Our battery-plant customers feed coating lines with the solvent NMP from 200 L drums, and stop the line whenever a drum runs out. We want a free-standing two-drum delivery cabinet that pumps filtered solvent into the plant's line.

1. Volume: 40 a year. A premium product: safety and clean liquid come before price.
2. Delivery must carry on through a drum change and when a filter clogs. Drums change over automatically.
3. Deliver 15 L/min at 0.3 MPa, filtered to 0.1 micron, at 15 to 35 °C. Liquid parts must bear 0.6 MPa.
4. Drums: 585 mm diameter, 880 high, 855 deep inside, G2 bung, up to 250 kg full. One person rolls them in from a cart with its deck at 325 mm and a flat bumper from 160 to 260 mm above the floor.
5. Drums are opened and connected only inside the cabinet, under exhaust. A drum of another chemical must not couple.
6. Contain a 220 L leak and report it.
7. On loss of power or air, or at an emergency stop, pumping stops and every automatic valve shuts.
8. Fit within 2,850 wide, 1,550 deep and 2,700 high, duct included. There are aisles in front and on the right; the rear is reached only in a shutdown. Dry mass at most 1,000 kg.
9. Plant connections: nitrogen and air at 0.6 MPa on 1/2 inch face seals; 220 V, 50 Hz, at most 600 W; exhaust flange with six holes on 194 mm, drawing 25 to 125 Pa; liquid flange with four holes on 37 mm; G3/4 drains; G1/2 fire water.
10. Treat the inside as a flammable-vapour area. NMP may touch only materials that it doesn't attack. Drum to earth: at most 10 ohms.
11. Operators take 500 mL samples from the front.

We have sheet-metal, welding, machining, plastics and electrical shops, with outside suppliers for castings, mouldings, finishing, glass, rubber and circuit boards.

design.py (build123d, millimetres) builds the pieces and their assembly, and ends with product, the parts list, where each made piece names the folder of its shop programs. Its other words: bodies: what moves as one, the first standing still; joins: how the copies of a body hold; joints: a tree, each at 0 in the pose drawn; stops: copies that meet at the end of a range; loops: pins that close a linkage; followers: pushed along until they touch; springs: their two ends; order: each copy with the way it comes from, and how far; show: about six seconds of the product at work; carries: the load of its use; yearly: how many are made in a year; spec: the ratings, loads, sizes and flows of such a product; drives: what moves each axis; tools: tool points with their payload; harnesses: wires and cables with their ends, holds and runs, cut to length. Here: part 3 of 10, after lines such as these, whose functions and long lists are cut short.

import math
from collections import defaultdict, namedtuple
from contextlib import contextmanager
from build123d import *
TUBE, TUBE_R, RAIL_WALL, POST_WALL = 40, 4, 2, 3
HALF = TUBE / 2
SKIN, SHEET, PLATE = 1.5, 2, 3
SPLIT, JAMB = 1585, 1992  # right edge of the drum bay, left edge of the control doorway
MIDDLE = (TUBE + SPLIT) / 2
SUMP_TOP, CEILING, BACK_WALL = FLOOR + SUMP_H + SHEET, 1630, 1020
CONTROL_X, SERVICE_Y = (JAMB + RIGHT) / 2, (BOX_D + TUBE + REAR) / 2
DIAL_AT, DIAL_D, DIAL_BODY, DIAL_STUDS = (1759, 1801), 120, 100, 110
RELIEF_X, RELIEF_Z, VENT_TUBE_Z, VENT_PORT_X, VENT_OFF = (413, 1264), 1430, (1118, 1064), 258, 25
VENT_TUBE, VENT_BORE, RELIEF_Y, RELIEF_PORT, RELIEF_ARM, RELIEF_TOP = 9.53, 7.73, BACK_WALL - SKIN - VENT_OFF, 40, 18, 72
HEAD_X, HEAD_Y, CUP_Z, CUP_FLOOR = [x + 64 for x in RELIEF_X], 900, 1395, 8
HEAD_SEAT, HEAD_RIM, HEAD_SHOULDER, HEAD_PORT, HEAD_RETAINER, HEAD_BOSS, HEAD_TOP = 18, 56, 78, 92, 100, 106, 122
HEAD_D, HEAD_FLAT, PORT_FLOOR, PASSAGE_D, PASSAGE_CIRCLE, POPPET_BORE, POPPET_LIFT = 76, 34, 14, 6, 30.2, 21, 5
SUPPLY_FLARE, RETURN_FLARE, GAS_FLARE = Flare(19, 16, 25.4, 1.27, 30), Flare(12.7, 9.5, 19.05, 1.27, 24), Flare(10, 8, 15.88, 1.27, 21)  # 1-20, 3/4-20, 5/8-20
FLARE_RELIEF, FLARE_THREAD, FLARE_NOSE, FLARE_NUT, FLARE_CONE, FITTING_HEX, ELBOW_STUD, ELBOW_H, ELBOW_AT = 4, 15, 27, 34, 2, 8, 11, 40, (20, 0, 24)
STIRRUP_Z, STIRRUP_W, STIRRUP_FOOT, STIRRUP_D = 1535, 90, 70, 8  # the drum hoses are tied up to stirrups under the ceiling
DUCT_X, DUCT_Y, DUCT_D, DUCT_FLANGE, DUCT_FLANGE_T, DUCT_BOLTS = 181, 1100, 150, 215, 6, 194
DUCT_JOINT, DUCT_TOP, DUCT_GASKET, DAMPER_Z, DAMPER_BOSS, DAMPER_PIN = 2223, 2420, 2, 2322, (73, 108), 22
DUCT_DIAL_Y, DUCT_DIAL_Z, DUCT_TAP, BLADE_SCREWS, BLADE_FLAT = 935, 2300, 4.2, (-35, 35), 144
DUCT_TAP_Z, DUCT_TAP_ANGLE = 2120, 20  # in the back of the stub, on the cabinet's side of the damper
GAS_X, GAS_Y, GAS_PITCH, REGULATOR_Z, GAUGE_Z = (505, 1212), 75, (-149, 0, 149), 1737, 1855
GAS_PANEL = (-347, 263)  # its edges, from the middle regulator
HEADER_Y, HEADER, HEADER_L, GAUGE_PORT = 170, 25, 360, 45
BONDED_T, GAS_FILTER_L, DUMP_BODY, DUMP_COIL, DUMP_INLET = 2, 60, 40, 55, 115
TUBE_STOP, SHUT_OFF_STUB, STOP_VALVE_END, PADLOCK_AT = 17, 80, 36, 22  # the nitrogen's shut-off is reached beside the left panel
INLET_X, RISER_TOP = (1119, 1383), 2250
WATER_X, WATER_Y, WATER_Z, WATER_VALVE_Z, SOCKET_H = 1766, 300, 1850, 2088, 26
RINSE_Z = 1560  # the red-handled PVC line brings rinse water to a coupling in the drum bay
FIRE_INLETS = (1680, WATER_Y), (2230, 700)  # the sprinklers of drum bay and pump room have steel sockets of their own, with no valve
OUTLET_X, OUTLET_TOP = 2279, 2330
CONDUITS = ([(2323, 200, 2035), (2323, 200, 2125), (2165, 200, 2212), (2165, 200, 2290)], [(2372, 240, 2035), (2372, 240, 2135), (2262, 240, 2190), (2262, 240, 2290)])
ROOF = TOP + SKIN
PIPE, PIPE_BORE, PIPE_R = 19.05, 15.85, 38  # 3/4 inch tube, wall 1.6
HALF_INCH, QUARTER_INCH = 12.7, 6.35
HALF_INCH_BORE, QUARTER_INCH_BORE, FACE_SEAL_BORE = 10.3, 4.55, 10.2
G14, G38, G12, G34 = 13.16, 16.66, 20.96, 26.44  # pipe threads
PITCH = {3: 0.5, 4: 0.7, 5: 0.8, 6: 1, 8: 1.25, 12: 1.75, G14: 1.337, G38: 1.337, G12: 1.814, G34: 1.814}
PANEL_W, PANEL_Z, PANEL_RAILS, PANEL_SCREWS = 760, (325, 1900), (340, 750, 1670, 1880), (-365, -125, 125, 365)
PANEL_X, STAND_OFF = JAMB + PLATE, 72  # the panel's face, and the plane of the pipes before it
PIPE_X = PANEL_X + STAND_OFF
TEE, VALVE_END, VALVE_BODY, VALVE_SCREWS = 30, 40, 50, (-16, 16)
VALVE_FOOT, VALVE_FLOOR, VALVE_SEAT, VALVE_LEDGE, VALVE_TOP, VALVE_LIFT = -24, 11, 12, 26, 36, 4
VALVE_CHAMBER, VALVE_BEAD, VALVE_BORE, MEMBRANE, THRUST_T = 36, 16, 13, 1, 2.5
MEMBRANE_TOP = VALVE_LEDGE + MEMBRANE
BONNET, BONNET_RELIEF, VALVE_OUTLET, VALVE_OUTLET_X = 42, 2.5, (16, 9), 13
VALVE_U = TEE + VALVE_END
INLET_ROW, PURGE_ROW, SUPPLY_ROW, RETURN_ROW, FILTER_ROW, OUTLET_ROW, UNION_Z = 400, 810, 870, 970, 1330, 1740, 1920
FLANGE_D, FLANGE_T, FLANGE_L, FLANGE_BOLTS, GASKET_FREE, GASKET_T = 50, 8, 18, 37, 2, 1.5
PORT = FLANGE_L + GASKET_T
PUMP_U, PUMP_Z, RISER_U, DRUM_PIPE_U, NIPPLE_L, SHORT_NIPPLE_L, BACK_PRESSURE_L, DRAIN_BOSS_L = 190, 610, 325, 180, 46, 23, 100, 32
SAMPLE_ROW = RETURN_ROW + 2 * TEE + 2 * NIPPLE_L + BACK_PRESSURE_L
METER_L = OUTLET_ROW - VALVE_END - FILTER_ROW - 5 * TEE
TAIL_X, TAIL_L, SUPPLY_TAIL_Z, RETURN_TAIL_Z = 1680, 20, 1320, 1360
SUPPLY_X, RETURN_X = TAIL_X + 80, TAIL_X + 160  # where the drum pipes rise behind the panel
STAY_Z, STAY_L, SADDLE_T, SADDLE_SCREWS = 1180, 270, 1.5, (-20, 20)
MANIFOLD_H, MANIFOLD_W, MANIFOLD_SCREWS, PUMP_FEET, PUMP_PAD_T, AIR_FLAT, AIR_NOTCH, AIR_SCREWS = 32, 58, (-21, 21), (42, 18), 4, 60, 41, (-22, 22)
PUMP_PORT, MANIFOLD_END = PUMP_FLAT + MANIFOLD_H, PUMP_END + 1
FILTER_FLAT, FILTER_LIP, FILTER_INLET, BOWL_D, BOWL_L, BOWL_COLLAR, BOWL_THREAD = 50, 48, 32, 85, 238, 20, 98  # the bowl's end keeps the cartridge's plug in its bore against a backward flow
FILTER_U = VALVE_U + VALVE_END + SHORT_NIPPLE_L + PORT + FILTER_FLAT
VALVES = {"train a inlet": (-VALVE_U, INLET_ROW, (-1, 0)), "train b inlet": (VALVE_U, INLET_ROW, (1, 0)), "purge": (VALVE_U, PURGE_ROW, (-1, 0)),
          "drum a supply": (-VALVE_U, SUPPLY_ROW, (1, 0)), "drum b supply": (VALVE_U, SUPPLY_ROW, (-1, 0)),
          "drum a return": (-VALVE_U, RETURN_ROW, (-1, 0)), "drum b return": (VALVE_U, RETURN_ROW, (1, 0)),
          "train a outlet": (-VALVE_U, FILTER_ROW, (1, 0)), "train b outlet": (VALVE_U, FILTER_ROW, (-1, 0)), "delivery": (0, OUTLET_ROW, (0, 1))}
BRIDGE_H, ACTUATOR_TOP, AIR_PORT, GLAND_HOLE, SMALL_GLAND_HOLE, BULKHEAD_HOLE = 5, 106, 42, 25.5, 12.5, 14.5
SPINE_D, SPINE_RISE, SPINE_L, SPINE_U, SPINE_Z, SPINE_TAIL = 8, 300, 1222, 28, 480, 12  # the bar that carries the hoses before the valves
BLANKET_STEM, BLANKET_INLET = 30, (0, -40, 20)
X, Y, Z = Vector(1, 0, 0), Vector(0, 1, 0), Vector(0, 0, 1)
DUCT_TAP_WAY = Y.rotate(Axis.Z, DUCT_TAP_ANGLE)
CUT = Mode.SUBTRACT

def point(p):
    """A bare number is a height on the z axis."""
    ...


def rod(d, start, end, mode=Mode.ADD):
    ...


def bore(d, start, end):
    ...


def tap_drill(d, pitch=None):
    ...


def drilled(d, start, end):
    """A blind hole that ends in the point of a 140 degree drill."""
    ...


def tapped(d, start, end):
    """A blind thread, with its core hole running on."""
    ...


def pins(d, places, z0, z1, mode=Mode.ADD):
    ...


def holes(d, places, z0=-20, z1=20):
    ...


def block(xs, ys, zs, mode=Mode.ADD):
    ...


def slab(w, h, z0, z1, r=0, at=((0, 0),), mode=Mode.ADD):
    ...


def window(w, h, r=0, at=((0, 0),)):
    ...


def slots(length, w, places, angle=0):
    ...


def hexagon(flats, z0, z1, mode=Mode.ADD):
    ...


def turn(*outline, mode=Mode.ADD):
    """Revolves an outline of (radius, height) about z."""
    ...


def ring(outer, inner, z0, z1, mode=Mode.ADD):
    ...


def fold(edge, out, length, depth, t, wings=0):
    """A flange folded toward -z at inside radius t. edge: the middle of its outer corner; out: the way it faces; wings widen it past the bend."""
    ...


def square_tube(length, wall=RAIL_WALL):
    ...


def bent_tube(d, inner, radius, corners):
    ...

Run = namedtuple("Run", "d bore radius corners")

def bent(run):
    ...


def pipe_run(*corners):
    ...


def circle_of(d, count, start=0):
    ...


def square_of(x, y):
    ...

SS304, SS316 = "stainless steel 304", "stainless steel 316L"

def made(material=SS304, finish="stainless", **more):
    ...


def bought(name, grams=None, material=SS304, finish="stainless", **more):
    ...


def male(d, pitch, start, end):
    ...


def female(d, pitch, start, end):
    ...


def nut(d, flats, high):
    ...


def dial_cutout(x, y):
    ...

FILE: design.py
def flare_nose(flare):
    """The end of a flare fitting, from its shoulder on z = 0."""
    clear, root = flare.bore / 2 - 0.4, round(flare.thread / 2 - 0.7 * flare.pitch, 1)
    with BuildPart() as part:
        turn((clear, 0), (root, 0), (root, FLARE_RELIEF), (flare.thread / 2, FLARE_RELIEF), (flare.thread / 2, FLARE_THREAD - 1), (root, FLARE_THREAD),
             (flare.d / 2, FLARE_THREAD), (flare.d / 2, FLARE_NOSE - FLARE_CONE), (flare.bore / 2, FLARE_NOSE), (clear, FLARE_NOSE))
    return part.part


def flare_thread(flare, shoulder, out=Z):
    return male(flare.thread, flare.pitch, point(shoulder) + out * FLARE_THREAD, point(shoulder) + out * FLARE_RELIEF)


@bought("PFA male elbow, R3/4 taper to flare for 19 tube", 52, "PFA", "grey plastic", threads=[male(G34, PITCH[G34], 0, -ELBOW_STUD), flare_thread(SUPPLY_FLARE, ELBOW_AT, X)])
def make_supply_elbow():
    rise, clear = ELBOW_AT[2], SUPPLY_FLARE.bore - 0.8
    with BuildPart() as part:
        rod(G34, -ELBOW_STUD, 0)
        slab(30, 30, 0, ELBOW_H, 5)
        rod(26, rise, ELBOW_AT)
        add(Plane(ELBOW_AT, z_dir=X) * flare_nose(SUPPLY_FLARE))
        bore(18, -ELBOW_STUD, rise + 9)
        bore(clear, rise, ELBOW_AT)
    return part.part


def flare_connector(flare, stud):
    with BuildPart() as part:
        rod(stud, -11, 0)
        hexagon(flare.flats, 0, FITTING_HEX)
        bore(flare.bore - 0.8, -11, FITTING_HEX)
        add(Pos(0, 0, FITTING_HEX) * flare_nose(flare))
    return part.part


@bought("PFA check connector, opens at 10 kPa, 1/2 flare to R3/8 taper", 18, "PFA", "grey plastic", threads=[male(G38, PITCH[G38], 0, -11), flare_thread(RETURN_FLARE, FITTING_HEX)])
def make_return_connector():
    """Its check valve keeps the return hose from running out of an uncoupled head"""
    return flare_connector(RETURN_FLARE, G38)


@bought("PFA male connector, R1/4 taper to flare for 10 tube", 13, "PFA", "grey plastic", threads=[male(G14, PITCH[G14], 0, -11), flare_thread(GAS_FLARE, FITTING_HEX)])
def make_gas_connector():
    return flare_connector(GAS_FLARE, G14)


HEAD_Z, TAIL_Y = CUP_Z + CUP_FLOOR, [SERVICE_Y + side * DRUM_PIPE_U for side in (-1, 1)]
SUPPLY_LEVEL, PORT_LEVEL = HEAD_Z + HEAD_TOP + ELBOW_AT[2], HEAD_Z + HEAD_PORT
HEAD_LIFT = CEILING - HEAD_Z - HEAD_TOP - ELBOW_H  # the head's nose then stands 9 above the cup's rim, and it is carried to the drum


def hose_ends(bay, line):
    """The shoulders of a hose's two fittings: on the parked head, and on the cabinet."""
    x, out = HEAD_X[bay], HEAD_FLAT + FITTING_HEX
    ends = {"supply": (((x - ELBOW_AT[0], HEAD_Y, SUPPLY_LEVEL), -X), ((TAIL_X - TAIL_L, TAIL_Y[bay], SUPPLY_TAIL_Z), -X)),
            "return": (((x, HEAD_Y - out, PORT_LEVEL), -Y), ((TAIL_X - TAIL_L, TAIL_Y[bay], RETURN_TAIL_Z), -X)),
            "gas": (((x + out, HEAD_Y, PORT_LEVEL), X), ((RELIEF_X[bay] - RELIEF_ARM, RELIEF_Y, RELIEF_Z + RELIEF_PORT), -X))}
    return [Plane(origin, x_dir=along.cross(Z), z_dir=along) for origin, along in ends[line]]


def flare_nut(flare):
    """With the hose's flared cuff, which it clamps on a fitting's nose."""
    with BuildPart() as part:
        hexagon(flare.flats, FLARE_RELIEF, FLARE_NUT - 6)
        turn((0, FLARE_NUT - 6), (flare.flats / 2 - 0.5, FLARE_NUT - 6), (flare.d / 2 + 2, FLARE_NUT), (0, FLARE_NUT))
        turn((0, 0), (flare.thread / 2, 0), (flare.thread / 2, FLARE_THREAD + 1), (flare.d / 2, FLARE_THREAD + 1), (flare.d / 2, FLARE_NOSE - FLARE_CONE), (flare.bore / 2, FLARE_NOSE), (flare.bore / 2, FLARE_NUT), (0, FLARE_NUT), mode=CUT)
    return part.part


def bought_flare_nut(flare, grams):
    return bought(f"PFA flare nut for {flare.d} tube", grams, "PFA", "grey plastic", threads=[female(flare.thread, flare.pitch, FLARE_RELIEF, FLARE_THREAD + 1)])


@bought_flare_nut(SUPPLY_FLARE, 24)
def make_supply_flare_nut():
    return flare_nut(SUPPLY_FLARE)


@bought_flare_nut(RETURN_FLARE, 18)
def make_return_flare_nut():
    return flare_nut(RETURN_FLARE)


@bought_flare_nut(GAS_FLARE, 15)
def make_gas_flare_nut():
    return flare_nut(GAS_FLARE)


STIRRUP_HALF = [(STIRRUP_W / 2 + STIRRUP_FOOT, -STIRRUP_D / 2), (STIRRUP_W / 2, -STIRRUP_D / 2), (STIRRUP_W / 2, STIRRUP_Z - CEILING)]  # its feet are welded along the ceiling
HOSE_STIRRUP = Run(STIRRUP_D, 0, 2 * STIRRUP_D, [(side * x, y, 0) for side in (1, -1) for x, y in STIRRUP_HALF[::side]])


@made()
def make_hose_stirrup():
    return bent(HOSE_STIRRUP)


@bought("blanket relief valve +3 kPa with vacuum breaker -1 kPa, bore 8, weld-on foot", 330, SS316, threads=[flare_thread(GAS_FLARE, (-RELIEF_ARM, 0, RELIEF_PORT), -X)])
def make_blanket_valve():
    """Gas comes in above and goes sideways to the head; the vent is below. With regulators and purge all failed open, 90 L/min pass it and the drum stays under 12 kPa."""
    arm = (-RELIEF_ARM, 0, RELIEF_PORT)
    with BuildPart() as part:
        rod(30, 14, 58)
        hexagon(19, 0, RELIEF_TOP)
        block((-8, 8), (0, VENT_OFF + SKIN), (25, 50))
        rod(18, RELIEF_PORT, arm)
        add(Plane(arm, z_dir=-X) * flare_nose(GAS_FLARE))
        bore(VENT_TUBE, 0, 10)
        bore(GAS_FLARE.bore, 0, RELIEF_TOP)
        bore(GAS_FLARE.bore - 0.8, RELIEF_PORT, arm)
    return part.part


@bought("tank blanketing regulator 2 kPa, 1 MPa in through a 0.9 orifice, outlet check valve, M25 stem", 1100, SS316, threads=[male(25, 1.5, 0, -12)])
def make_blanket_regulator():
    """The second stage, one for each drum. Its orifice passes 26 L/min from the panel's 0.3 MPa, and 45 from the full 0.6"""
    with BuildPart() as part:
        turn((0, -12), (12.5, -12), (12.5, 0), (22, 0), (22, 36), (60, 46), (60, 56), (18, 68), (18, 120), (0, 120))
        hexagon(19, -BLANKET_STEM, -12)
        rod(14, BLANKET_INLET[2], BLANKET_INLET)
        bore(GAS_FLARE.bore, -BLANKET_STEM, 30)
        bore(4, BLANKET_INLET, (0, -12, BLANKET_INLET[2]))
        bore(0.9, BLANKET_INLET, BLANKET_INLET[2])
    return part.part


@bought("weld-in elbow, 3/8 compression end", 75, SS316)
def make_vent_elbow():
    with BuildPart() as part:
        rod(12, -4, 0)
        slab(20, 20, 0, VENT_OFF + 10, 3)
        rod(17, VENT_OFF, (24, 0, VENT_OFF))
        bore(VENT_TUBE, (14, 0, VENT_OFF), (24, 0, VENT_OFF))
        bore(VENT_BORE, VENT_OFF, (24, 0, VENT_OFF))
        bore(9, -4, VENT_OFF + 5)
    return part.part


VENT_TUBES = [Run(VENT_TUBE, VENT_BORE, 30, [(VENT_PORT_X + 14, z, 0), (x, z, 0), (x, RELIEF_Z + 10, 0)]) for x, z in zip(RELIEF_X, VENT_TUBE_Z)]


@made(SS316)
def make_left_vent_tube():
    return bent(VENT_TUBES[0])


@made(SS316)
def make_right_vent_tube():
    return bent(VENT_TUBES[1])


# ================================================================ exhaust
@made()
def make_exhaust_stub():
    with BuildPart() as part:
        ring(DUCT_D, DUCT_D - 2 * SKIN, 0, DUCT_JOINT - CEILING - SKIN)
        level = Z * (DUCT_TAP_Z - CEILING - SKIN)
        bore(DUCT_TAP, level, level + DUCT_TAP_WAY * DUCT_D)
    return part.part


@made()
def make_duct_flange():
    with BuildPart() as part:
        ring(DUCT_FLANGE, DUCT_D + 0.4, 0, DUCT_FLANGE_T)
        holes(9, circle_of(DUCT_BOLTS, 6))
    return part.part


@made("rubber EPDM", "black rubber")
def make_duct_gasket():
    with BuildPart() as part:
        ring(DUCT_FLANGE, DUCT_D - 2 * SKIN, 0, DUCT_GASKET + 0.5)  # the bolts squeeze it by a fifth
        holes(9, circle_of(DUCT_BOLTS, 6))
    return part.part


@made()
def make_damper_body():
    with BuildPart() as part:
        ring(DUCT_D, DUCT_D - 2 * SKIN, DUCT_JOINT + DUCT_GASKET - DAMPER_Z, DUCT_TOP - DAMPER_Z)
        bore(20.2, (0, -DUCT_D, 0), (0, DUCT_D, 0))
    return part.part


@made()
def make_pressure_tap():
    with BuildPart() as part:
        ring(DUCT_TAP, DUCT_TAP - 2, 0, 20)
    return part.part


@made()
def make_damper_boss():
    with BuildPart() as part:
        ring(20, 8.3, *DAMPER_BOSS)
    return part.part


@made()
def make_damper_quadrant():
    with BuildPart() as part:
        ring(60, 8.5, 0, PLATE)
        with BuildSketch():
            SlotArc(Edge.make_circle(DAMPER_PIN, start_angle=270, end_angle=360), 5.2)
        extrude(amount=PLATE, mode=CUT)
    return part.part


@made("PTFE", "white plastic")
def make_damper_washer():
    with BuildPart() as part:
        ring(30, 8.3, 0, 1)
    return part.part


@made(threads=[male(8, PITCH[8], -DAMPER_BOSS[1] - 12, 2 - DAMPER_BOSS[1])])
def make_damper_shaft():
    with BuildPart() as part:
        rod(8, -DAMPER_BOSS[1] - 12, DAMPER_BOSS[1] + 2 * PLATE + 1)
        chamfer(part.edges().sort_by(Axis.Z)[0], 0.8)
        block((2, 4), (-4, 4), (-BLADE_FLAT / 2, BLADE_FLAT / 2), CUT)  # the blade's flat
        for z in BLADE_SCREWS:
            bore(4, (-4, 0, z), (4, 0, z))
    return part.part


@made()
def make_damper_blade():
    with BuildPart() as part:
        rod(DUCT_D - 7, 0, SHEET)
        holes(4.5, [(y, 0) for y in BLADE_SCREWS])
    return part.part


@made()
def make_damper_lever():
    with BuildPart() as part:
        slab(28, 204, 0, PLATE, 5, [(0, -88)])
        holes(8.1, [(0, 0)])
        holes(5, [(0, -DAMPER_PIN)])
    return part.part


@bought("ISO2338 5x8")
def make_damper_pin():
    with BuildPart() as part:
        rod(5, 0, 8)
    return part.part


@made()
def make_dial_bracket():
    with BuildPart() as part:
        top = DUCT_TOP - DUCT_FLANGE_T - DUCT_DIAL_Z
        rod(DIAL_D, -SHEET, 0)
        block((-25, 25), (0, top - 2 * SHEET), (-SHEET, 0))
        fold((0, top), Y, 50, 76, SHEET)
        dial_cutout(0, 0)
    return part.part


@bought("PU hose 6x4, 720 long", 15, "TPU", "grey plastic", flexible=True)
def make_dial_hose():
    with BuildPart() as part:
        tap, behind = (Vector(DUCT_X, DUCT_Y, DUCT_TAP_Z) + DUCT_TAP_WAY * out for out in (81, 135))
        barb = DUCT_DIAL_Y + 35, DUCT_DIAL_Z
        bent_tube(6, 4, 35, [tap, behind, (behind.X, behind.Y, DUCT_TOP - 15), (DUCT_X - 150, DUCT_Y, DAMPER_Z + 35), (DUCT_X - 130, *barb), (DUCT_X - 38, *barb)])
    return part.part


DIAL_GAUGE = "differential pressure gauge 120, 0 to 250 Pa"


def ticks(radius, length, count, start, spread, z):
    with BuildSketch(Plane.XY.offset(z)) as marks:
        with PolarLocations(radius, count, start, spread, endpoint=True):
            Rectangle(length, length / 7)
    extrude(marks.sketch, -0.3, mode=CUT)


@bought(DIAL_GAUGE, 430, "aluminium A380", "black paint", threads=[male(4, 0.7, (x, y, 0), (x, y, -8)) for x, y in circle_of(DIAL_STUDS, 3, 90)])
def make_dial_case():
    with BuildPart() as part:
        turn((0, -30), (DIAL_BODY / 2, -30), (DIAL_BODY / 2, 0), (DIAL_D / 2, 0), (DIAL_D / 2, 10), (56, 15), (50, 15), (50, 7), (0, 7))
        pins(4, circle_of(DIAL_STUDS, 3, 90), -8, 0)
        pins(4, [(0, -14)], 7, 10)
        block((-0.7, 0.7), (-14, 36), (9, 10))  # pointer
        for side in (-1, 1):  # high and low pressure barbs
            block((side * 28, side * 38), (-5, 5), (-40, -30))
            rod(4, (side * 38, 0, -35), (side * 49, 0, -35))
            bore(2, (side * 32, 0, -35), (side * 49, 0, -35))
    return part.part


@bought(DIAL_GAUGE, 20, "aluminium 5052-H32", "white paint")
def make_dial_face():
    with BuildPart() as part:
        rod(100, 7, 8)
        block((-50, 50), (-50, -19), (7, 8), CUT)
        holes(4.4, [(0, -14)])
        ticks(40, 7, 21, 15, 150, 8)
    return part.part


@bought(DIAL_GAUGE, 10, "ABS", "grey plastic")
def make_dial_mask():
    with BuildPart() as part:
        rod(100, 7, 11)
        block((-50, 50), (-19, 50), (7, 11), CUT)
        zero_screw = [(0, -35)]
        pins(13, zero_screw, 11, 13)
        slab(1.6, 14, 11.8, 13, at=zero_screw, mode=CUT)
    return part.part


@bought(DIAL_GAUGE, 20, "PC", "clear")
def make_dial_glass():
    with BuildPart() as part:
        rod(100, 13, 15)
    return part.part


@bought("differential pressure switch 20 to 200 Pa, encapsulated 24 V contact, Ex m, M25 stem", 150, "PA6", "grey plastic", threads=[male(25, 1.5, 0, -12)])
def make_draught_switch():
    with BuildPart() as part:
        turn((2, -12), (12.5, -12), (12.5, 0), (20, 0), (20, 10), (42, 10), (42, 32), (30, 36), (30, 58), (0, 58), (0, 20), (2, 20))
    return part.part


@bought("heat detector 57 C, Ex d, 24 V break contact, M25 stem", 280, threads=[male(25, 1.5, 0, -12)])
def make_heat_detector():
    with BuildPart() as part:
        turn((0, -60), (8, -60), (8, -12), (12.5, -12), (12.5, 0), (20, 0), (20, 10), (30, 14), (30, 58), (0, 58))  # one for the drum bay, one for the pump room
    return part.part


# ================================================================ gas loft and roof lines
@made()
def make_regulator_panel():
    with BuildPart() as part:
        foot = CEILING + SKIN - REGULATOR_Z
        block(GAS_PANEL, (foot + 2 * SHEET, 1935 - REGULATOR_Z), (-SHEET, 0))
        fold((sum(GAS_PANEL) / 2, foot), -Y, GAS_PANEL[1] - GAS_PANEL[0], 30, SHEET)
        fold((sum(GAS_PANEL) / 2, 1935 + 2 * SHEET - REGULATOR_Z), Y, GAS_PANEL[1] - GAS_PANEL[0], 20, SHEET)
        holes(40.5, [(x, 0) for x in GAS_PITCH])
        holes(14.5, [(x, GAUGE_Z - REGULATOR_Z) for x in GAS_PITCH])
    return part.part


REGULATOR = "stainless panel regulator 1/4, 1 MPa in, relieving, with reverse flow"


@bought(REGULATOR, 620, "stainless steel 316", threads=[male(40, 1.5, -SHEET, 10)])
def make_regulator():
    with BuildPart() as part:
        turn((0, -60), (25, -60), (25, -SHEET), (20, -SHEET), (20, 10), (5, 10), (5, 16), (9, 16), (9, 20), (0, 20))
        hexagon(14, -72, -60)
        rod(13, (0, -40, -GAUGE_PORT), (0, 40, -GAUGE_PORT))  # outlet below, gauge port above
        bore(4, (0, -40, -GAUGE_PORT), (0, 40, -GAUGE_PORT))
        bore(QUARTER_INCH, (0, 30, -GAUGE_PORT), (0, 40, -GAUGE_PORT))
        bore(4, -72, 3 - GAUGE_PORT)
        bore(QUARTER_INCH, -72, -62)
    return part.part


@bought(REGULATOR, 30, "ABS", "light grey plastic")
def make_regulator_knob():
    with BuildPart() as part:
        turn((5.05, 10.05), (19.5, 10.05), (19, 36), (15, 40), (0, 40), (0, 20.05), (9.05, 20.05), (9.05, 15.95), (5.05, 15.95))
        holes(6, circle_of(42, 10), 18, 40)
    return part.part


@bought("panel nut M40 x 1.5, round", 35, threads=[female(40, 1.5, 0, 6)])
def make_regulator_nut():
    with BuildPart() as part:
        ring(52, 40, 0, 6)
    return part.part


SMALL_GAUGE = "panel pressure gauge 52, back entry, 1/4 compression end"

@bought(SMALL_GAUGE, 110, SS304, "blackened steel", threads=[male(14, 1, 0, -12)])
def make_gauge_case():
    with BuildPart() as part:
        turn((0, -20), (7, -20), (7, 0), (26, 0), (26, 18), (24, 21), (20, 21), (20, 15), (1.5, 15), (1.5, 18), (0, 18))
        with Locations(Rot(0, 0, 35)):
            block((-0.6, 0.6), (-5, 15), (17, 18))  # pointer
        bore(QUARTER_INCH, -20, -10)
    return part.part


@bought(SMALL_GAUGE, 4, "aluminium 5052-H32", "white paint")
def make_gauge_face():
    with BuildPart() as part:
        ring(40, 3.4, 15, 16)
        ticks(16, 4, 11, -45, 270, 16)
    return part.part


@bought(SMALL_GAUGE, 5, "glass", "clear")
def make_gauge_glass():
    with BuildPart() as part:
        rod(40, 19, 21)
    return part.part


@bought("lock nut M14 x 1", 6, threads=[female(14, 1, 0, 4)])
def make_gauge_nut():
    return nut(14, 19, 4)


GAUGE_TUBE = Run(QUARTER_INCH, QUARTER_INCH_BORE, 20, [(0, 30, -GAUGE_PORT), (0, GAUGE_Z - REGULATOR_Z, -GAUGE_PORT), (0, GAUGE_Z - REGULATOR_Z, -10)])


@made(SS316)
def make_gauge_tube():
    return bent(GAUGE_TUBE)


@made(SS316)
def make_gas_header():
    with BuildPart() as part:
        slab(HEADER_L, HEADER, -HEADER / 2, HEADER / 2)
        bore(10, (-HEADER_L / 2, 0, 0), (HEADER_L / 2, 0, 0))
        for side in (-1, 1):
            tapped(G14, (side * HEADER_L / 2, 0, 0), (side * (HEADER_L / 2 - 14), 0, 0))
        holes(4.5, [(x, 0) for x in GAS_PITCH], 0, HEADER)
        holes(6.4, [(x, 0) for x in GAS_PITCH], HEADER / 2 - 4, HEADER)
    return part.part


@made(SS316)
def make_header_stub():
    with BuildPart() as part:
        ring(QUARTER_INCH, QUARTER_INCH_BORE, HEADER / 2 - 4, HEADER_Y - GAS_Y - 62)
    return part.part


def screw_in(flats, d, top):
    """The G1/4 stud, hexagon and barrel of a screw-in fitting or instrument. A bonded seal, 316L with an FFKM lip, is captive under the hexagon."""
    rod(G14, -11, 0)
    rod(20.6, -BONDED_T, 0)
    hexagon(flats, 0, 8)
    rod(d, 8, top)


STUD_G14 = [male(G14, 1.337, -BONDED_T, -11)]


@bought("in-line gas filter 0.003 micron, G1/4 male and female, captive bonded seal", 170, SS316, threads=[*STUD_G14, female(G14, PITCH[G14], GAS_FILTER_L, GAS_FILTER_L - 12)])
def make_gas_filter():
    with BuildPart() as part:
        screw_in(22, 25, GAS_FILTER_L)
        bore(8, -11, GAS_FILTER_L)
        bore(G14, GAS_FILTER_L - 12, GAS_FILTER_L)
    return part.part


DUMP_PORT = [(DUMP_BODY / 2 - depth, 0, DUMP_INLET) for depth in (0, 12)]


@bought("3/2 solenoid dump valve, G1/4 in, 1/2 steel tube stub out, with padlock shut-off and silencer, Ex m, 24 V 2 W", 480, "aluminium 6061-T6", "aluminium", threads=[female(G14, PITCH[G14], *DUMP_PORT)])
def make_dump_valve():
    """Without current it shuts off the plant's air, and exhausts both pumps and the pilots"""
    with BuildPart() as part:
        rod(HALF_INCH, TUBE_STOP, 37)  # it is turned in its connector until the inlet stands upright, and the nut is then made up
        slab(DUMP_BODY, DUMP_BODY, 37, DUMP_INLET + 20, 3)
        block((0, 60), (-15, 15), (DUMP_COIL - 15, DUMP_COIL + 15))  # solenoid
        rod(12, (45, 0, DUMP_COIL), (45, -27, DUMP_COIL))
        rod(18, DUMP_COIL, (-50, 0, DUMP_COIL))  # silencer
        rod(32, DUMP_INLET, (0, 45, DUMP_INLET))  # the lock-out knob, reached beside the regulator panel
        bore(G14, *DUMP_PORT)
        bore(8, TUBE_STOP, DUMP_INLET + 5)
        bore(7, DUMP_INLET, DUMP_PORT[0])
    return part.part


@bought("male connector G1/4 to 1/2 compression, captive bonded seal", 70, "stainless steel 316", threads=STUD_G14)
def make_header_connector():
    with BuildPart() as part:
        screw_in(22, 19, 32)
        hexagon(22, 16, 32)
        bore(8, -11, 32)
        bore(HALF_INCH, TUBE_STOP, 32)
    return part.part


@bought("pressure switch G1/4, 0.1 to 1 MPa, encapsulated 24 V contact, Ex m, M12 socket, captive bonded seal", 110, "stainless steel 316", threads=STUD_G14)
def make_pressure_switch():
    with BuildPart() as part:
        screw_in(22, 24, 55)
        rod(12, 55, 66)
    return part.part


HEADER_END, FEED_START, UNION_SOCKET = HEADER_L / 2 + BONDED_T, BONDED_T + TUBE_STOP, 25
SHUT_OFF_X, AIR_X = GAS_X[0] - HEADER_END - GAS_FILTER_L - FEED_START - SHUT_OFF_STUB, GAS_X[1] + HEADER_END + DUMP_INLET
FEED_LEGS = ([(SHUT_OFF_X - out, REGULATOR_Z, 0) for out in (STOP_VALVE_END - 15, 80)], [(AIR_X, REGULATOR_Z + DUMP_BODY / 2 + FEED_START, 0)])
GAS_FEEDS = [Run(HALF_INCH, HALF_INCH_BORE, 26, [*leg, (leg[-1][0], GAUGE_Z, 0), (inlet, GAUGE_Z, 0), (inlet, ROOF - UNION_SOCKET, 0)]) for leg, inlet in zip(FEED_LEGS, INLET_X)]


def stop_valve(ends, clear):
    """A ball valve along x. When it is shut, a padlock goes through its lever and the plate under it"""
    rod(ends, -X * STOP_VALVE_END, X * STOP_VALVE_END)
    slab(36, 36, -18, 18, 3)
    rod(18, 18, 34)
    block((-9, 9), (0, PADLOCK_AT + 8), (31, 34))
    holes(7, [(0, PADLOCK_AT)], 31, 34)
    bore(clear, -X * STOP_VALVE_END, X * STOP_VALVE_END)
    add(Solid.make_sphere(14), mode=CUT)
    bore(10.1, 0, 34)


def stop_valve_ball(clear, lever):
    with BuildPart() as part:
        Sphere(13.95)
        rod(10, 0, 36)
        slab(lever + 10, 16, 34.1, 38, 6, [(lever / 2 - 5, 0)])
        holes(7, [(PADLOCK_AT, 0)], 34, 38)
        bore(clear, -X * 15, X * 15)
    return part.part


NITROGEN_VALVE = "stainless ball valve, 1/2 compression to 1/2 tube stub, padlockable, vents downstream"


@bought(NITROGEN_VALVE, 300, "stainless steel 316")
def make_nitrogen_valve():
    with BuildPart() as part:
        stop_valve(22, HALF_INCH_BORE)
        bore(HALF_INCH, X * (STOP_VALVE_END - 15), X * STOP_VALVE_END)
        rod(HALF_INCH, -X * STOP_VALVE_END, -X * SHUT_OFF_STUB)
        bore(HALF_INCH_BORE, -X * STOP_VALVE_END, -X * SHUT_OFF_STUB)
    return part.part


@bought(NITROGEN_VALVE, 100, "stainless steel 316")
def make_nitrogen_valve_ball():
    return stop_valve_ball(HALF_INCH_BORE, 60)


@made(SS316)
def make_nitrogen_feed():
    return bent(GAS_FEEDS[0])


@made(SS316)
def make_air_feed():
    return bent(GAS_FEEDS[1])


@bought("bulkhead union 1/2 compression", 150, "stainless steel 316", threads=[male(19, 1, 0, -40)])
def make_roof_union():
    with BuildPart() as part:
        rod(19, -40, 54)
        hexagon(24, 0, 8)
        hexagon(22, 22, 50)
        bore(10.2, -40, 54)
        bore(HALF_INCH, -40, -UNION_SOCKET)
        bore(HALF_INCH, UNION_SOCKET, 54)
    return part.part


@made(SS316)
def make_gas_riser():
    with BuildPart() as part:
        ring(HALF_INCH, HALF_INCH_BORE, 0, RISER_TOP - ROOF - UNION_SOCKET)
    return part.part


INLET_L, INLET_HEXAGON, BEAD_R = 42, 24, 0.8


@made(SS316, threads=[male(22.23, 1.814, -5, -16)])
def make_gas_inlet():
    with BuildPart() as part:  # face seal 1/2 male, 7/8-14
        turn((0, -INLET_L), (HALF_INCH / 2, -INLET_L), (HALF_INCH / 2, -20), (9.7, -20), (9.7, -16), (11.115, -16), (11.115, -6), (9.7, -4.8), (9.7, -0.5), (0, -0.5))
        hexagon(INLET_HEXAGON, -27, -19)
        with Locations((0, 0, -BEAD_R)):
            Torus(7.25, BEAD_R)  # the sealing bead
        bore(FACE_SEAL_BORE, -INLET_L, 0)
    return part.part


@made(SS316, threads=[female(G12, PITCH[G12], SOCKET_H, SOCKET_H - 16)])
def make_water_socket():
    with BuildPart() as part:
        turn((PIPE_BORE / 2, -20), (PIPE / 2, -20), (PIPE / 2, 0), (16, 0), (16, SOCKET_H), (PIPE_BORE / 2, SOCKET_H))
        tapped(G12, SOCKET_H, SOCKET_H - 16)
    return part.part


@made(SS316, threads=[male(G12, PITCH[G12], SOCKET_H + 15, SOCKET_H + 4)])
def make_water_nipple():
    with BuildPart() as part:  # G1/2; the steel neck inside the PVC valve bears a knock on the riser
        root = 9.2
        turn((6.5, -20), (PIPE / 2, -20), (PIPE / 2, 0), (16, 0), (16, SOCKET_H), (root, SOCKET_H), (root, SOCKET_H + 4), (G12 / 2, SOCKET_H + 4), (G12 / 2, SOCKET_H + 14), (root, SOCKET_H + 15), (6.5, SOCKET_H + 15))
    return part.part


@bought("self-sealing hose coupling 1/2, bulkhead, 3/4 weld end", 160, SS316)
def make_rinse_coupling():
    with BuildPart() as part:
        turn((PIPE_BORE / 2, -20), (PIPE / 2, -20), (PIPE / 2, 0), (16, 0), (16, 4), (12, 4), (12, 26), (15, 26), (15, 50), (6, 50), (6, 30), (0, 30), (0, 22), (PIPE_BORE / 2, 22))
    return part.part


WATER_DROP = pipe_run(*((FIRE_INLETS[0][0], z) for z in (ROOF - 20, WATER_Z)), (SPLIT - 60, WATER_Z))
RINSE_PIPE = pipe_run((WATER_X, ROOF - 20), (WATER_X, RINSE_Z), (SPLIT - SKIN + 20, RINSE_Z))
SPRINKLER_PIPE = pipe_run((SPLIT - 60, WATER_Z), (MIDDLE, WATER_Z), (MIDDLE, CEILING + 20))


@made(SS316)
def make_water_drop():
    return bent(WATER_DROP)


@made(SS316)
def make_sprinkler_pipe():
    return bent(SPRINKLER_PIPE)


@made(SS316)
def make_rinse_pipe():
    return bent(RINSE_PIPE)


@bought("pendent sprinkler 1/2, 68 C glass bulb, K80", 70, "stainless steel 316", threads=[male(G12, 1.814, 0, -13)])
def make_sprinkler():
    with BuildPart() as part:
        rod(G12, -13, 0)
        hexagon(24, 0, 7)
        pins(4, [(-9, 0), (0, 0), (9, 0)], 7, 36)
        rod(30, 36, 37.5)
        holes(4, circle_of(27, 12, 15), 36, 37.5)
        bore(11, -13, 5)
    return part.part


WATER_VALVE, WATER_FOOT = "true-union PVC ball valve 16A, G1/2 female below", ROOF + SOCKET_H - WATER_VALVE_Z


@bought(WATER_VALVE, 190, "PVC", "#26262a plastic", threads=[female(G12, 1.814, WATER_FOOT, WATER_FOOT + 16)])
def make_water_valve():
    with BuildPart() as part:
        turn((8, WATER_FOOT + 16), (G12 / 2, WATER_FOOT + 16), (G12 / 2, WATER_FOOT), (16, WATER_FOOT), (16, -42), (26, -38), (26, -14), (20, -12), (20, 12), (26, 14), (26, 38), (16, 42), (16, 56), (11.05, 56), (11.05, 40), (8, 40))
        rod(20, 0, (0, -32, 0))
        Sphere(13, mode=CUT)
        bore(10.1, 0, (0, -32, 0))
    return part.part


@bought(WATER_VALVE, 45, "PVC", "#9c2a2c plastic")
def make_water_valve_handle():
    with BuildPart() as part:
        with BuildSketch(Plane.XZ.offset(32.1)) as grip:
            Polygon((-11, -48), (11, -48), (16, 0), (11, 50), (-11, 50), (-16, 0), align=None)
            fillet(grip.vertices(), 6)
        extrude(amount=14)
        rod(10, 0, (0, -34, 0))
        Sphere(12.95)
        bore(16, -14, 14)
    return part.part


@made("PVC", "#26262a plastic")
def make_water_riser():
    with BuildPart() as part:
        ring(22, 16, 0, 170)
    return part.part


@made(SS316)
def make_outlet_riser():
    with BuildPart() as part:
        ring(PIPE, PIPE_BORE, 0, OUTLET_TOP - FLANGE_L - UNION_Z - 20)
    return part.part


@bought("union 3/4 compression", 190, "stainless steel 316")
def make_outlet_union():
    with BuildPart() as part:
        rod(25, -18, 38)
        for z0, z1 in ((-18, -2), (6, 14), (22, 38)):
            hexagon(28, z0, z1)
        bore(PIPE_BORE, -18, 38)
        bore(PIPE, -18, 0)
        bore(PIPE, 20, 38)
    return part.part


def gland(clear):
    with BuildPart() as part:
        turn((0, -12), (12.5, -12), (12.5, 24), (11, 28), (0, 28))
        hexagon(29, 0, 5)
        hexagon(28, 9, 22)
        bore(clear, -12, 28)
    return part.part


GLAND_THREAD = [male(25, 1.5, 0, -12)]


@bought("cable gland M25, multi-hole seal", 55, "brass C360", "nickel", threads=GLAND_THREAD)
def make_large_gland():
    return gland(17)


@bought("cable gland M25, seal for seven cables, with blanking pins", 56, "brass C360", "nickel", threads=GLAND_THREAD)
def make_instrument_gland():
    return gland(13)


@bought("cable gland M25, seal for three cables", 56, "brass C360", "nickel", threads=GLAND_THREAD)
def make_cable_gland():
    return gland(8.6)


@bought("cable gland M12", 12, "brass C360", "nickel", threads=[male(12, 1.5, 0, -7)])
def make_cord_gland():
    with BuildPart() as part:
        turn((0, -7), (6, -7), (6, 19), (5, 21), (0, 21))
        hexagon(15, 0, 3)
        hexagon(15, 7, 17)
        bore(4.7, -7, 21)
    return part.part


@bought("lock nut M12 x 1.5", 2, threads=[female(12, 1.5, 0, 3)])
def make_small_gland_nut():
    return nut(12, 15, 3)


@bought("stainless gland M25 for 19 tube, PTFE seal", 60, threads=GLAND_THREAD)
def make_pipe_gland():
    return gland(PIPE)


@bought("lock nut M25 x 1.5", 9, threads=[female(25, 1.5, 0, 4)])
def make_gland_nut():
    return nut(25, 30, 4)


@bought("liquid-tight conduit connector M25 with an inner IP68 cable seal, one- or three-hole insert", 130, threads=GLAND_THREAD)
def make_conduit_connector():
    """Under the conduit's socket, a gland's seal closes on the wires and keeps the purge in the enclosure"""
    with BuildPart() as part:
        rod(25, -12, 0)
        hexagon(31, 0, 8)
        rod(29, 8, 34)
        hexagon(32, 34, 58)
        bore(19, -12, 8)
        bore(7, 8, 58)
        bore(27, CONDUITS[0][0][2] - ROOF, 58)
    return part.part


def conduit(way):
    with BuildPart() as part:
        bent_tube(27, 20, 70, way)
    return part.part


@bought("liquid-tight flexible conduit 3/4, 330 long", 170, "PVC", "black plastic")
def make_power_conduit():
    return conduit(CONDUITS[0])


@bought("liquid-tight flexible conduit 3/4, 310 long", 160, "PVC", "black plastic")
def make_signal_conduit():
    return conduit(CONDUITS[1])


# ================================================================ pipework
def valve_screws(u, z, flow):
    return [(u + s * flow[1], z + s * flow[0]) for s in VALVE_SCREWS]


@made()
def make_process_panel():
    with BuildPart() as part:
        block((-PANEL_W / 2, PANEL_W / 2), PANEL_Z, (0, PLATE))
        window(90, RETURN_ROW - SUPPLY_ROW + 90, 15, [(side * DRUM_PIPE_U, (SUPPLY_ROW + RETURN_ROW) / 2) for side in (-1, 1)])
        holes(32, [(0, SAMPLE_ROW), *((side * 245, PANEL_Z[1] - 70) for side in (-1, 1))])  # the sample line, and two slings
        holes(6, [(u, z) for u in PANEL_SCREWS for z in PANEL_RAILS])
        holes(9, [(SPINE_U, SPINE_Z)])
        slots(19, 9, [(SPINE_U, SPINE_Z + SPINE_L)], 90)  # takes up the scatter of the hose bar's bends
        carried = [*VALVES.values(), *((side * FILTER_U, FILTER_ROW, (1, 0)) for side in (-1, 1))]
        holes(6.6, [spot for each in carried for spot in valve_screws(*each)])
    return part.part


def straight_pipe(length):
    with BuildPart() as part:
        ring(PIPE, PIPE_BORE, 0, length)
    return part.part


ELBOW = DRUM_PIPE_U - VALVE_U - VALVE_END
PIPE_ELBOW = pipe_run((ELBOW, 0), (0, 0), (0, ELBOW))
PUMP_INLET_PIPE = pipe_run((VALVE_U + VALVE_END, INLET_ROW), (PUMP_U, INLET_ROW), (PUMP_U, PUMP_Z - PUMP_PORT - PORT))
DISCHARGE_PIPE = pipe_run((PUMP_U, PUMP_Z + PUMP_PORT + PORT), (PUMP_U, 800), (RISER_U, 800), (RISER_U, FILTER_ROW - TEE))
DRUM_SUPPLY_PIPE = pipe_run((PIPE_X - ELBOW, SUPPLY_ROW), (SUPPLY_X, SUPPLY_ROW), (SUPPLY_X, SUPPLY_TAIL_Z), (TAIL_X, SUPPLY_TAIL_Z))
DRUM_RETURN_PIPE = pipe_run((PIPE_X - ELBOW, RETURN_ROW), (RETURN_X, RETURN_ROW), (RETURN_X, RETURN_TAIL_Z), (TAIL_X, RETURN_TAIL_Z))
STOP_VALVE_X, STOP_VALVE_Z = PIPE_X + ELBOW + STOP_VALVE_END, OUTLET_ROW + VALVE_END + ELBOW


@made(SS316)
def make_pipe_nipple():
    return straight_pipe(NIPPLE_L)


@made(SS316)
def make_short_nipple():
    return straight_pipe(SHORT_NIPPLE_L)  # gives a key room at the filter's flange screws


@made(SS316)
def make_suction_pipe():
    return straight_pipe(PURGE_ROW - INLET_ROW - 2 * TEE)


@made(SS316)
def make_return_pipe():
    return straight_pipe(FILTER_ROW - SAMPLE_ROW - 2 * TEE)


@made(SS316)
def make_pump_inlet_pipe():
    return bent(PUMP_INLET_PIPE)


@made(SS316)
def make_discharge_pipe():
    return bent(DISCHARGE_PIPE)


@made(SS316)
def make_pipe_elbow():
    return bent(PIPE_ELBOW)


@made(SS316)
def make_drum_supply_pipe():
    return bent(DRUM_SUPPLY_PIPE)


@made(SS316)
def make_drum_return_pipe():
    return bent(DRUM_RETURN_PIPE)


@made()
def make_pipe_stay():
    with BuildPart() as part:
        square_tube(STAY_L, POST_WALL)  # takes the pull of the drum hoses off the valves
        for z in (JAMB - x + screw for x in (SUPPLY_X, RETURN_X) for screw in SADDLE_SCREWS):
            bore(5, (HALF, 0, z), (0, 0, z))
    return part.part


@bought("stainless saddle clip for 19 tube", 15)
def make_saddle_clip():
    with BuildPart() as part:
        slab(56, 16, 0, SADDLE_T)
        for wide, mode in ((PIPE + 2 * SADDLE_T, Mode.ADD), (PIPE, CUT)):
            with BuildSketch(Plane.XZ):
                with Locations((0, PIPE / 2)):
                    Circle(wide / 2)
                    Rectangle(wide, wide, align=(Align.CENTER, Align.MAX), mode=CUT)
                    Rectangle(wide, PIPE / 2, align=(Align.CENTER, Align.MAX))
            extrude(amount=8, both=True, mode=mode)
        holes(5.5, [(x, 0) for x in SADDLE_SCREWS])
    return part.part


def hose_tail(flare):
    clear = flare.bore / 2 - 0.4
    with BuildPart() as part:
        turn((PIPE_BORE / 2, 0), (PIPE / 2, 0), (PIPE / 2, TAIL_L), (clear, TAIL_L), (clear, 14), (PIPE_BORE / 2, 8))
        add(Pos(0, 0, TAIL_L) * flare_nose(flare))
    return part.part


def weld_fitting(ways, cube=26):
    block(*[(-cube / 2, cube / 2)] * 3)
    for way in ways:
        rod(PIPE, 0, way * TEE)
    bore(PIPE_BORE, -X * TEE, X * TEE)
    for way in ways[2:]:
        bore(PIPE_BORE - 0.25, 0, way * TEE)


@made(SS316, threads=[flare_thread(SUPPLY_FLARE, TAIL_L)])
def make_supply_tail():
    return hose_tail(SUPPLY_FLARE)


@made(SS316, threads=[flare_thread(RETURN_FLARE, TAIL_L)])
def make_return_tail():
    return hose_tail(RETURN_FLARE)


@made(SS316, threads=[female(G14, PITCH[G14], DRAIN_BOSS_L, DRAIN_BOSS_L - 12)])
def make_drain_boss():
    with BuildPart() as part:
        core = tap_drill(G14) / 2
        turn((PIPE_BORE / 2, 0), (PIPE / 2, 0), (PIPE / 2, 16), (12, 18), (12, DRAIN_BOSS_L), (core, DRAIN_BOSS_L), (core, 14), (PIPE_BORE / 2, 8))
        bore(G14, DRAIN_BOSS_L - 12, DRAIN_BOSS_L)
    return part.part


@bought("butt-weld tee 3/4, electropolished", 110, SS316)
def make_weld_tee():
    with BuildPart() as part:
        weld_fitting([X, -X, Y])
    return part.part


@bought("butt-weld cross 3/4, electropolished", 115, SS316)
def make_weld_cross():
    with BuildPart() as part:
        weld_fitting([X, -X, Y, -Y])
    return part.part


@made(SS316)
def make_port_block():
    with BuildPart() as part:
        weld_fitting([X, -X], 40)
        bore(11.8, 0, 20)
        bore(G14, 8, 20)
    return part.part


@made(SS316)
def make_pipe_flange():
    with BuildPart() as part:
        turn((PIPE_BORE / 2, 0), (FLANGE_D / 2, 0), (FLANGE_D / 2, FLANGE_T), (PIPE / 2, FLANGE_T), (PIPE / 2, FLANGE_L), (PIPE_BORE / 2, FLANGE_L))
        holes(5.5, circle_of(FLANGE_BOLTS, 4, 45))
    return part.part


@made("rubber FFKM", "black rubber")
def make_flange_gasket():
    with BuildPart() as part:
        ring(FLANGE_D, PIPE_BORE + 1, 0, GASKET_FREE)  # it spreads into line with the bore as the screws squeeze it
        holes(5.5, circle_of(FLANGE_BOLTS, 4, 45))
    return part.part


def spacer(high):
    with BuildPart() as part:
        slab(40, VALVE_BODY, 0, high)
        holes(6.6, [(0, y) for y in VALVE_SCREWS], 0, high)
    return part.part


@made("PP", "white plastic")
def make_valve_spacer():
    return spacer(STAND_OFF + VALVE_FOOT)


@made("PP", "white plastic")
def make_filter_spacer():
    return spacer(STAND_OFF - FILTER_FLAT)


@made(SS316, threads=[female(BONNET, 1.5, VALVE_TOP, VALVE_LEDGE + BONNET_RELIEF)])
def make_valve_body():
    with BuildPart() as part:
        slab(VALVE_BODY, VALVE_BODY, VALVE_FOOT, VALVE_TOP)
        rod(PIPE, (-VALVE_END, 0, 0), (VALVE_END, 0, 0))
        bore(BONNET, VALVE_LEDGE, VALVE_TOP)
        bore(VALVE_CHAMBER, VALVE_SEAT, VALVE_LEDGE)
        ring(VALVE_CHAMBER, VALVE_BEAD, VALVE_FLOOR, VALVE_SEAT, CUT)  # leaves the seat standing as a bead
        drilled(PIPE_BORE, (-VALVE_END, 0, 0), (-1, 0, 0))  # the inlet rises through the seat
        drilled(VALVE_BORE, VALVE_SEAT, -2)
        drilled(PIPE_BORE, (VALVE_END, 0, 0), (11.5, 0, 0))  # the outlet falls beside it
        with BuildSketch(Plane.XY.offset(VALVE_SEAT)):
            with Locations((VALVE_OUTLET_X, 0)):
                SlotOverall(*VALVE_OUTLET, rotation=90)
        extrude(amount=1 - VALVE_SEAT, mode=CUT)
        for y in VALVE_SCREWS:
            tapped(6, (0, y, VALVE_FOOT), (0, y, VALVE_FOOT + 11))
    return part.part


POPPET_OUTLINE = [(0, VALVE_SEAT + 2), (7.5, VALVE_SEAT + 2), (7.5, VALVE_SEAT + 5), (6.7, MEMBRANE_TOP)]


@made(threads=[female(5, PITCH[5], MEMBRANE_TOP, MEMBRANE_TOP - 8.5)])
def make_valve_poppet():
    """The dry core of the diaphragm's boot."""
    with BuildPart() as part:
        turn(*POPPET_OUTLINE, (0, MEMBRANE_TOP))
        tapped(5, MEMBRANE_TOP, MEMBRANE_TOP - 8.5)
    return part.part


@bought("valve diaphragm 40, PTFE faced, fabric backed, convoluted, with a closed boot", 5, "rubber FFKM", "white rubber", flexible=True)
def make_valve_diaphragm():
    """Unpierced: the boot, stretched by 4 per cent over the poppet's undercut, shuts on the seat, and the convolution rolls through the lift without stretching."""
    crest, roll = 12.3, 4
    with BuildPart() as part:
        with BuildSketch(Plane.XZ):
            with Locations((crest, VALVE_LEDGE)):
                Circle(roll)
                Rectangle(2 * roll, roll, align=(Align.CENTER, Align.MIN), mode=Mode.INTERSECT)
            Polygon((0, VALVE_SEAT), (8.5, VALVE_SEAT), (8.5, VALVE_SEAT + 5), (7.7, VALVE_LEDGE), (BONNET / 2 - 1, VALVE_LEDGE), (BONNET / 2 - 1, MEMBRANE_TOP), *((0.96 * r, z) for r, z in reversed(POPPET_OUTLINE)), align=None)
            with Locations((crest, VALVE_LEDGE)):
                Circle(roll - MEMBRANE, mode=CUT)
        revolve(axis=Axis.Z)
        ring(BONNET - 2, VALVE_CHAMBER + 0.4, VALVE_LEDGE - 0.15, MEMBRANE_TOP + 0.15)  # the rim's bead is squeezed by 23 per cent
    return part.part


@made()
def make_thrust_ring():
    with BuildPart() as part:
        ring(BONNET - 2, 34, 0, THRUST_T)  # lies still on the diaphragm while the actuator is screwed down to its shoulder
    return part.part


ACTUATOR, ACTUATOR_FOOT = "air cylinder valve actuator, bore 48, stroke 4, spring shut", MEMBRANE_TOP + THRUST_T


@bought(ACTUATOR, 260, "aluminium 6061-T6", "blue anodised", threads=[male(BONNET, 1.5, ACTUATOR_FOOT, VALVE_TOP)])
def make_actuator_case():
    with BuildPart() as part:
        turn((17, ACTUATOR_FOOT), (BONNET / 2, ACTUATOR_FOOT), (BONNET / 2, VALVE_TOP), (24.5, VALVE_TOP), (24.5, 40), (28, 44), (28, 88), (25, 92), (5, 92), (5, ACTUATOR_TOP), (2, ACTUATOR_TOP), (2, 94), (0, 94),
             (0, 58 + VALVE_LIFT), (24, 58 + VALVE_LIFT), (24, 49), (5.05, 49), (5.05, ACTUATOR_FOOT + 4.5), (17, ACTUATOR_FOOT + 4.5))
    return part.part


@bought(ACTUATOR, 60, threads=[male(5, 0.8, MEMBRANE_TOP, MEMBRANE_TOP - 7)])
def make_actuator_stem():
    with BuildPart() as part:
        turn((0, MEMBRANE_TOP - 7), (2.5, MEMBRANE_TOP - 7), (2.5, MEMBRANE_TOP), (5, MEMBRANE_TOP), (5, 50), (23.95, 50), (23.95, 58), (0, 58))
    return part.part


@bought("nitrogen check valve with a 0.9 orifice, 3/4 weld end to 6 compression", 75, SS316)
def make_purge_check_valve():
    with BuildPart() as part:
        turn((PIPE_BORE / 2, 0), (PIPE / 2, 0), (PIPE / 2, 12), (12, 12), (12, 30), (6, 30), (6, 40), (2, 40), (2, 28), (0.45, 28), (0.45, 26), (2, 26), (2, 12), (PIPE_BORE / 2, 8))
    return part.part


@bought("back-pressure regulator 3/4 weld ends, 0.1 to 0.5 MPa, PTFE diaphragm", 1100, SS316)
def make_back_pressure_regulator():
    with BuildPart() as part:
        turn((0, -22), (30, -22), (30, 24), (20, 30), (20, 70), (8, 72), (8, 80), (22, 80), (22, 98), (0, 98))
        rod(PIPE, (-BACK_PRESSURE_L / 2, 0, 0), (BACK_PRESSURE_L / 2, 0, 0))
        bore(12, (-BACK_PRESSURE_L / 2, 0, 0), (BACK_PRESSURE_L / 2, 0, 0))
    return part.part


OUTLET_VALVE = "ball valve, 3/4 weld ends, electropolished, PTFE seats, padlockable"


@bought(OUTLET_VALVE, 280, SS316)
def make_outlet_valve():
    """Last before the plant's main. With it and the dump valve locked, nothing can bring pressure to a filter, pump or valve."""
    with BuildPart() as part:
        stop_valve(PIPE, PIPE_BORE)
    return part.part


@bought(OUTLET_VALVE, 100, SS316)
def make_outlet_valve_ball():
    return stop_valve_ball(PIPE_BORE, 80)


@bought("ultrasonic flow meter 3/4 weld ends, 0 to 40 L/min, Ex m, 24 V 3 W, 4 to 20 mA", 950, SS316)
def make_flow_meter():
    with BuildPart() as part:
        slab(90, 44, -22, 22, 6)
        slab(70, 60, 22, 70, 8)
        rod(12, (0, 30, 46), (0, 42, 46))
        rod(PIPE, (-METER_L / 2, 0, 0), (METER_L / 2, 0, 0))
        bore(PIPE_BORE, (-METER_L / 2, 0, 0), (METER_L / 2, 0, 0))
    return part.part


@bought("pressure transmitter G1/4, 0 to 1 MPa, Ex m, 24 V, 4 to 20 mA, captive bonded seal", 90, SS316, threads=STUD_G14)
def make_pressure_transmitter():
    with BuildPart() as part:
        screw_in(27, 22, 60)
        rod(12, 60, 71)
    return part.part


LINE_GAUGE = "stainless pressure gauge 63, 0 to 1 MPa, back entry G1/4, captive bonded seal"


@bought(LINE_GAUGE, 160, SS316, threads=STUD_G14)
def make_line_gauge():
    with BuildPart() as part:
        screw_in(22, 14, 20)
        turn((0, 20), (31.5, 20), (31.5, 48), (28, 48), (28, 43), (1.5, 43), (1.5, 46), (0, 46))
        block((-6, 22), (-0.6, 0.6), (45, 46))
        ticks(23, 5, 11, -135, 270, 43)
    return part.part


@bought("clip-on ultrasonic liquid sensor for 19 tube, NAMUR 8 V", 60, "PP", "black plastic")
def make_empty_sensor():
    with BuildPart() as part:
        block((-14, 36), (-15, 15), (-20, 20))
        bore(PIPE, -20, 20)
        block((-14, 0), (-8.9, 8.9), (-20, 20), CUT)
        rod(12, (36, 0, 0), (47, 0, 0))
    return part.part


@bought("male connector G1/4 to 1/4 compression, captive bonded seal", 40, SS316, threads=STUD_G14)
def make_sample_connector():
    with BuildPart() as part:
        screw_in(19, 11, 28)
        hexagon(14, 15, 28)
        bore(4, -11, 28)
        bore(QUARTER_INCH, 16, 28)
    return part.part


# ================================================================ pumps: the rod lies along z, y is up
@made()
def make_pump_bracket():
    with BuildPart() as part:
        block((-65, 65), (2 * PLATE - STAND_OFF, 32), (-PLATE, 0))
        fold((0, -STAND_OFF), -Y, 130, 70, PLATE)
        slots(2 * FLANGE_D + 4, FLANGE_D + 4, [(0, FLANGE_D / 2)], 90)
        holes(6.6, square_of(*PUMP_FEET))
    return part.part


@made("rubber EPDM", "black rubber")
def make_pump_pad():
    with BuildPart() as part:
        block((-54, 54), (-40, MANIFOLD_W / 2), (0, PUMP_PAD_T))
        slots(2 * FLANGE_D + 4, FLANGE_D + 4, [(0, FLANGE_D / 2)], 90)
        holes(6.6, square_of(*PUMP_FEET))
    return part.part


def rims_at(part, r, z):
    """The round edges of that radius at z and -z."""
    return [edge for edge in part.edges().filter_by(GeomType.CIRCLE) if math.isclose(edge.radius, r) and math.isclose(abs(edge.arc_center.Z), z)]
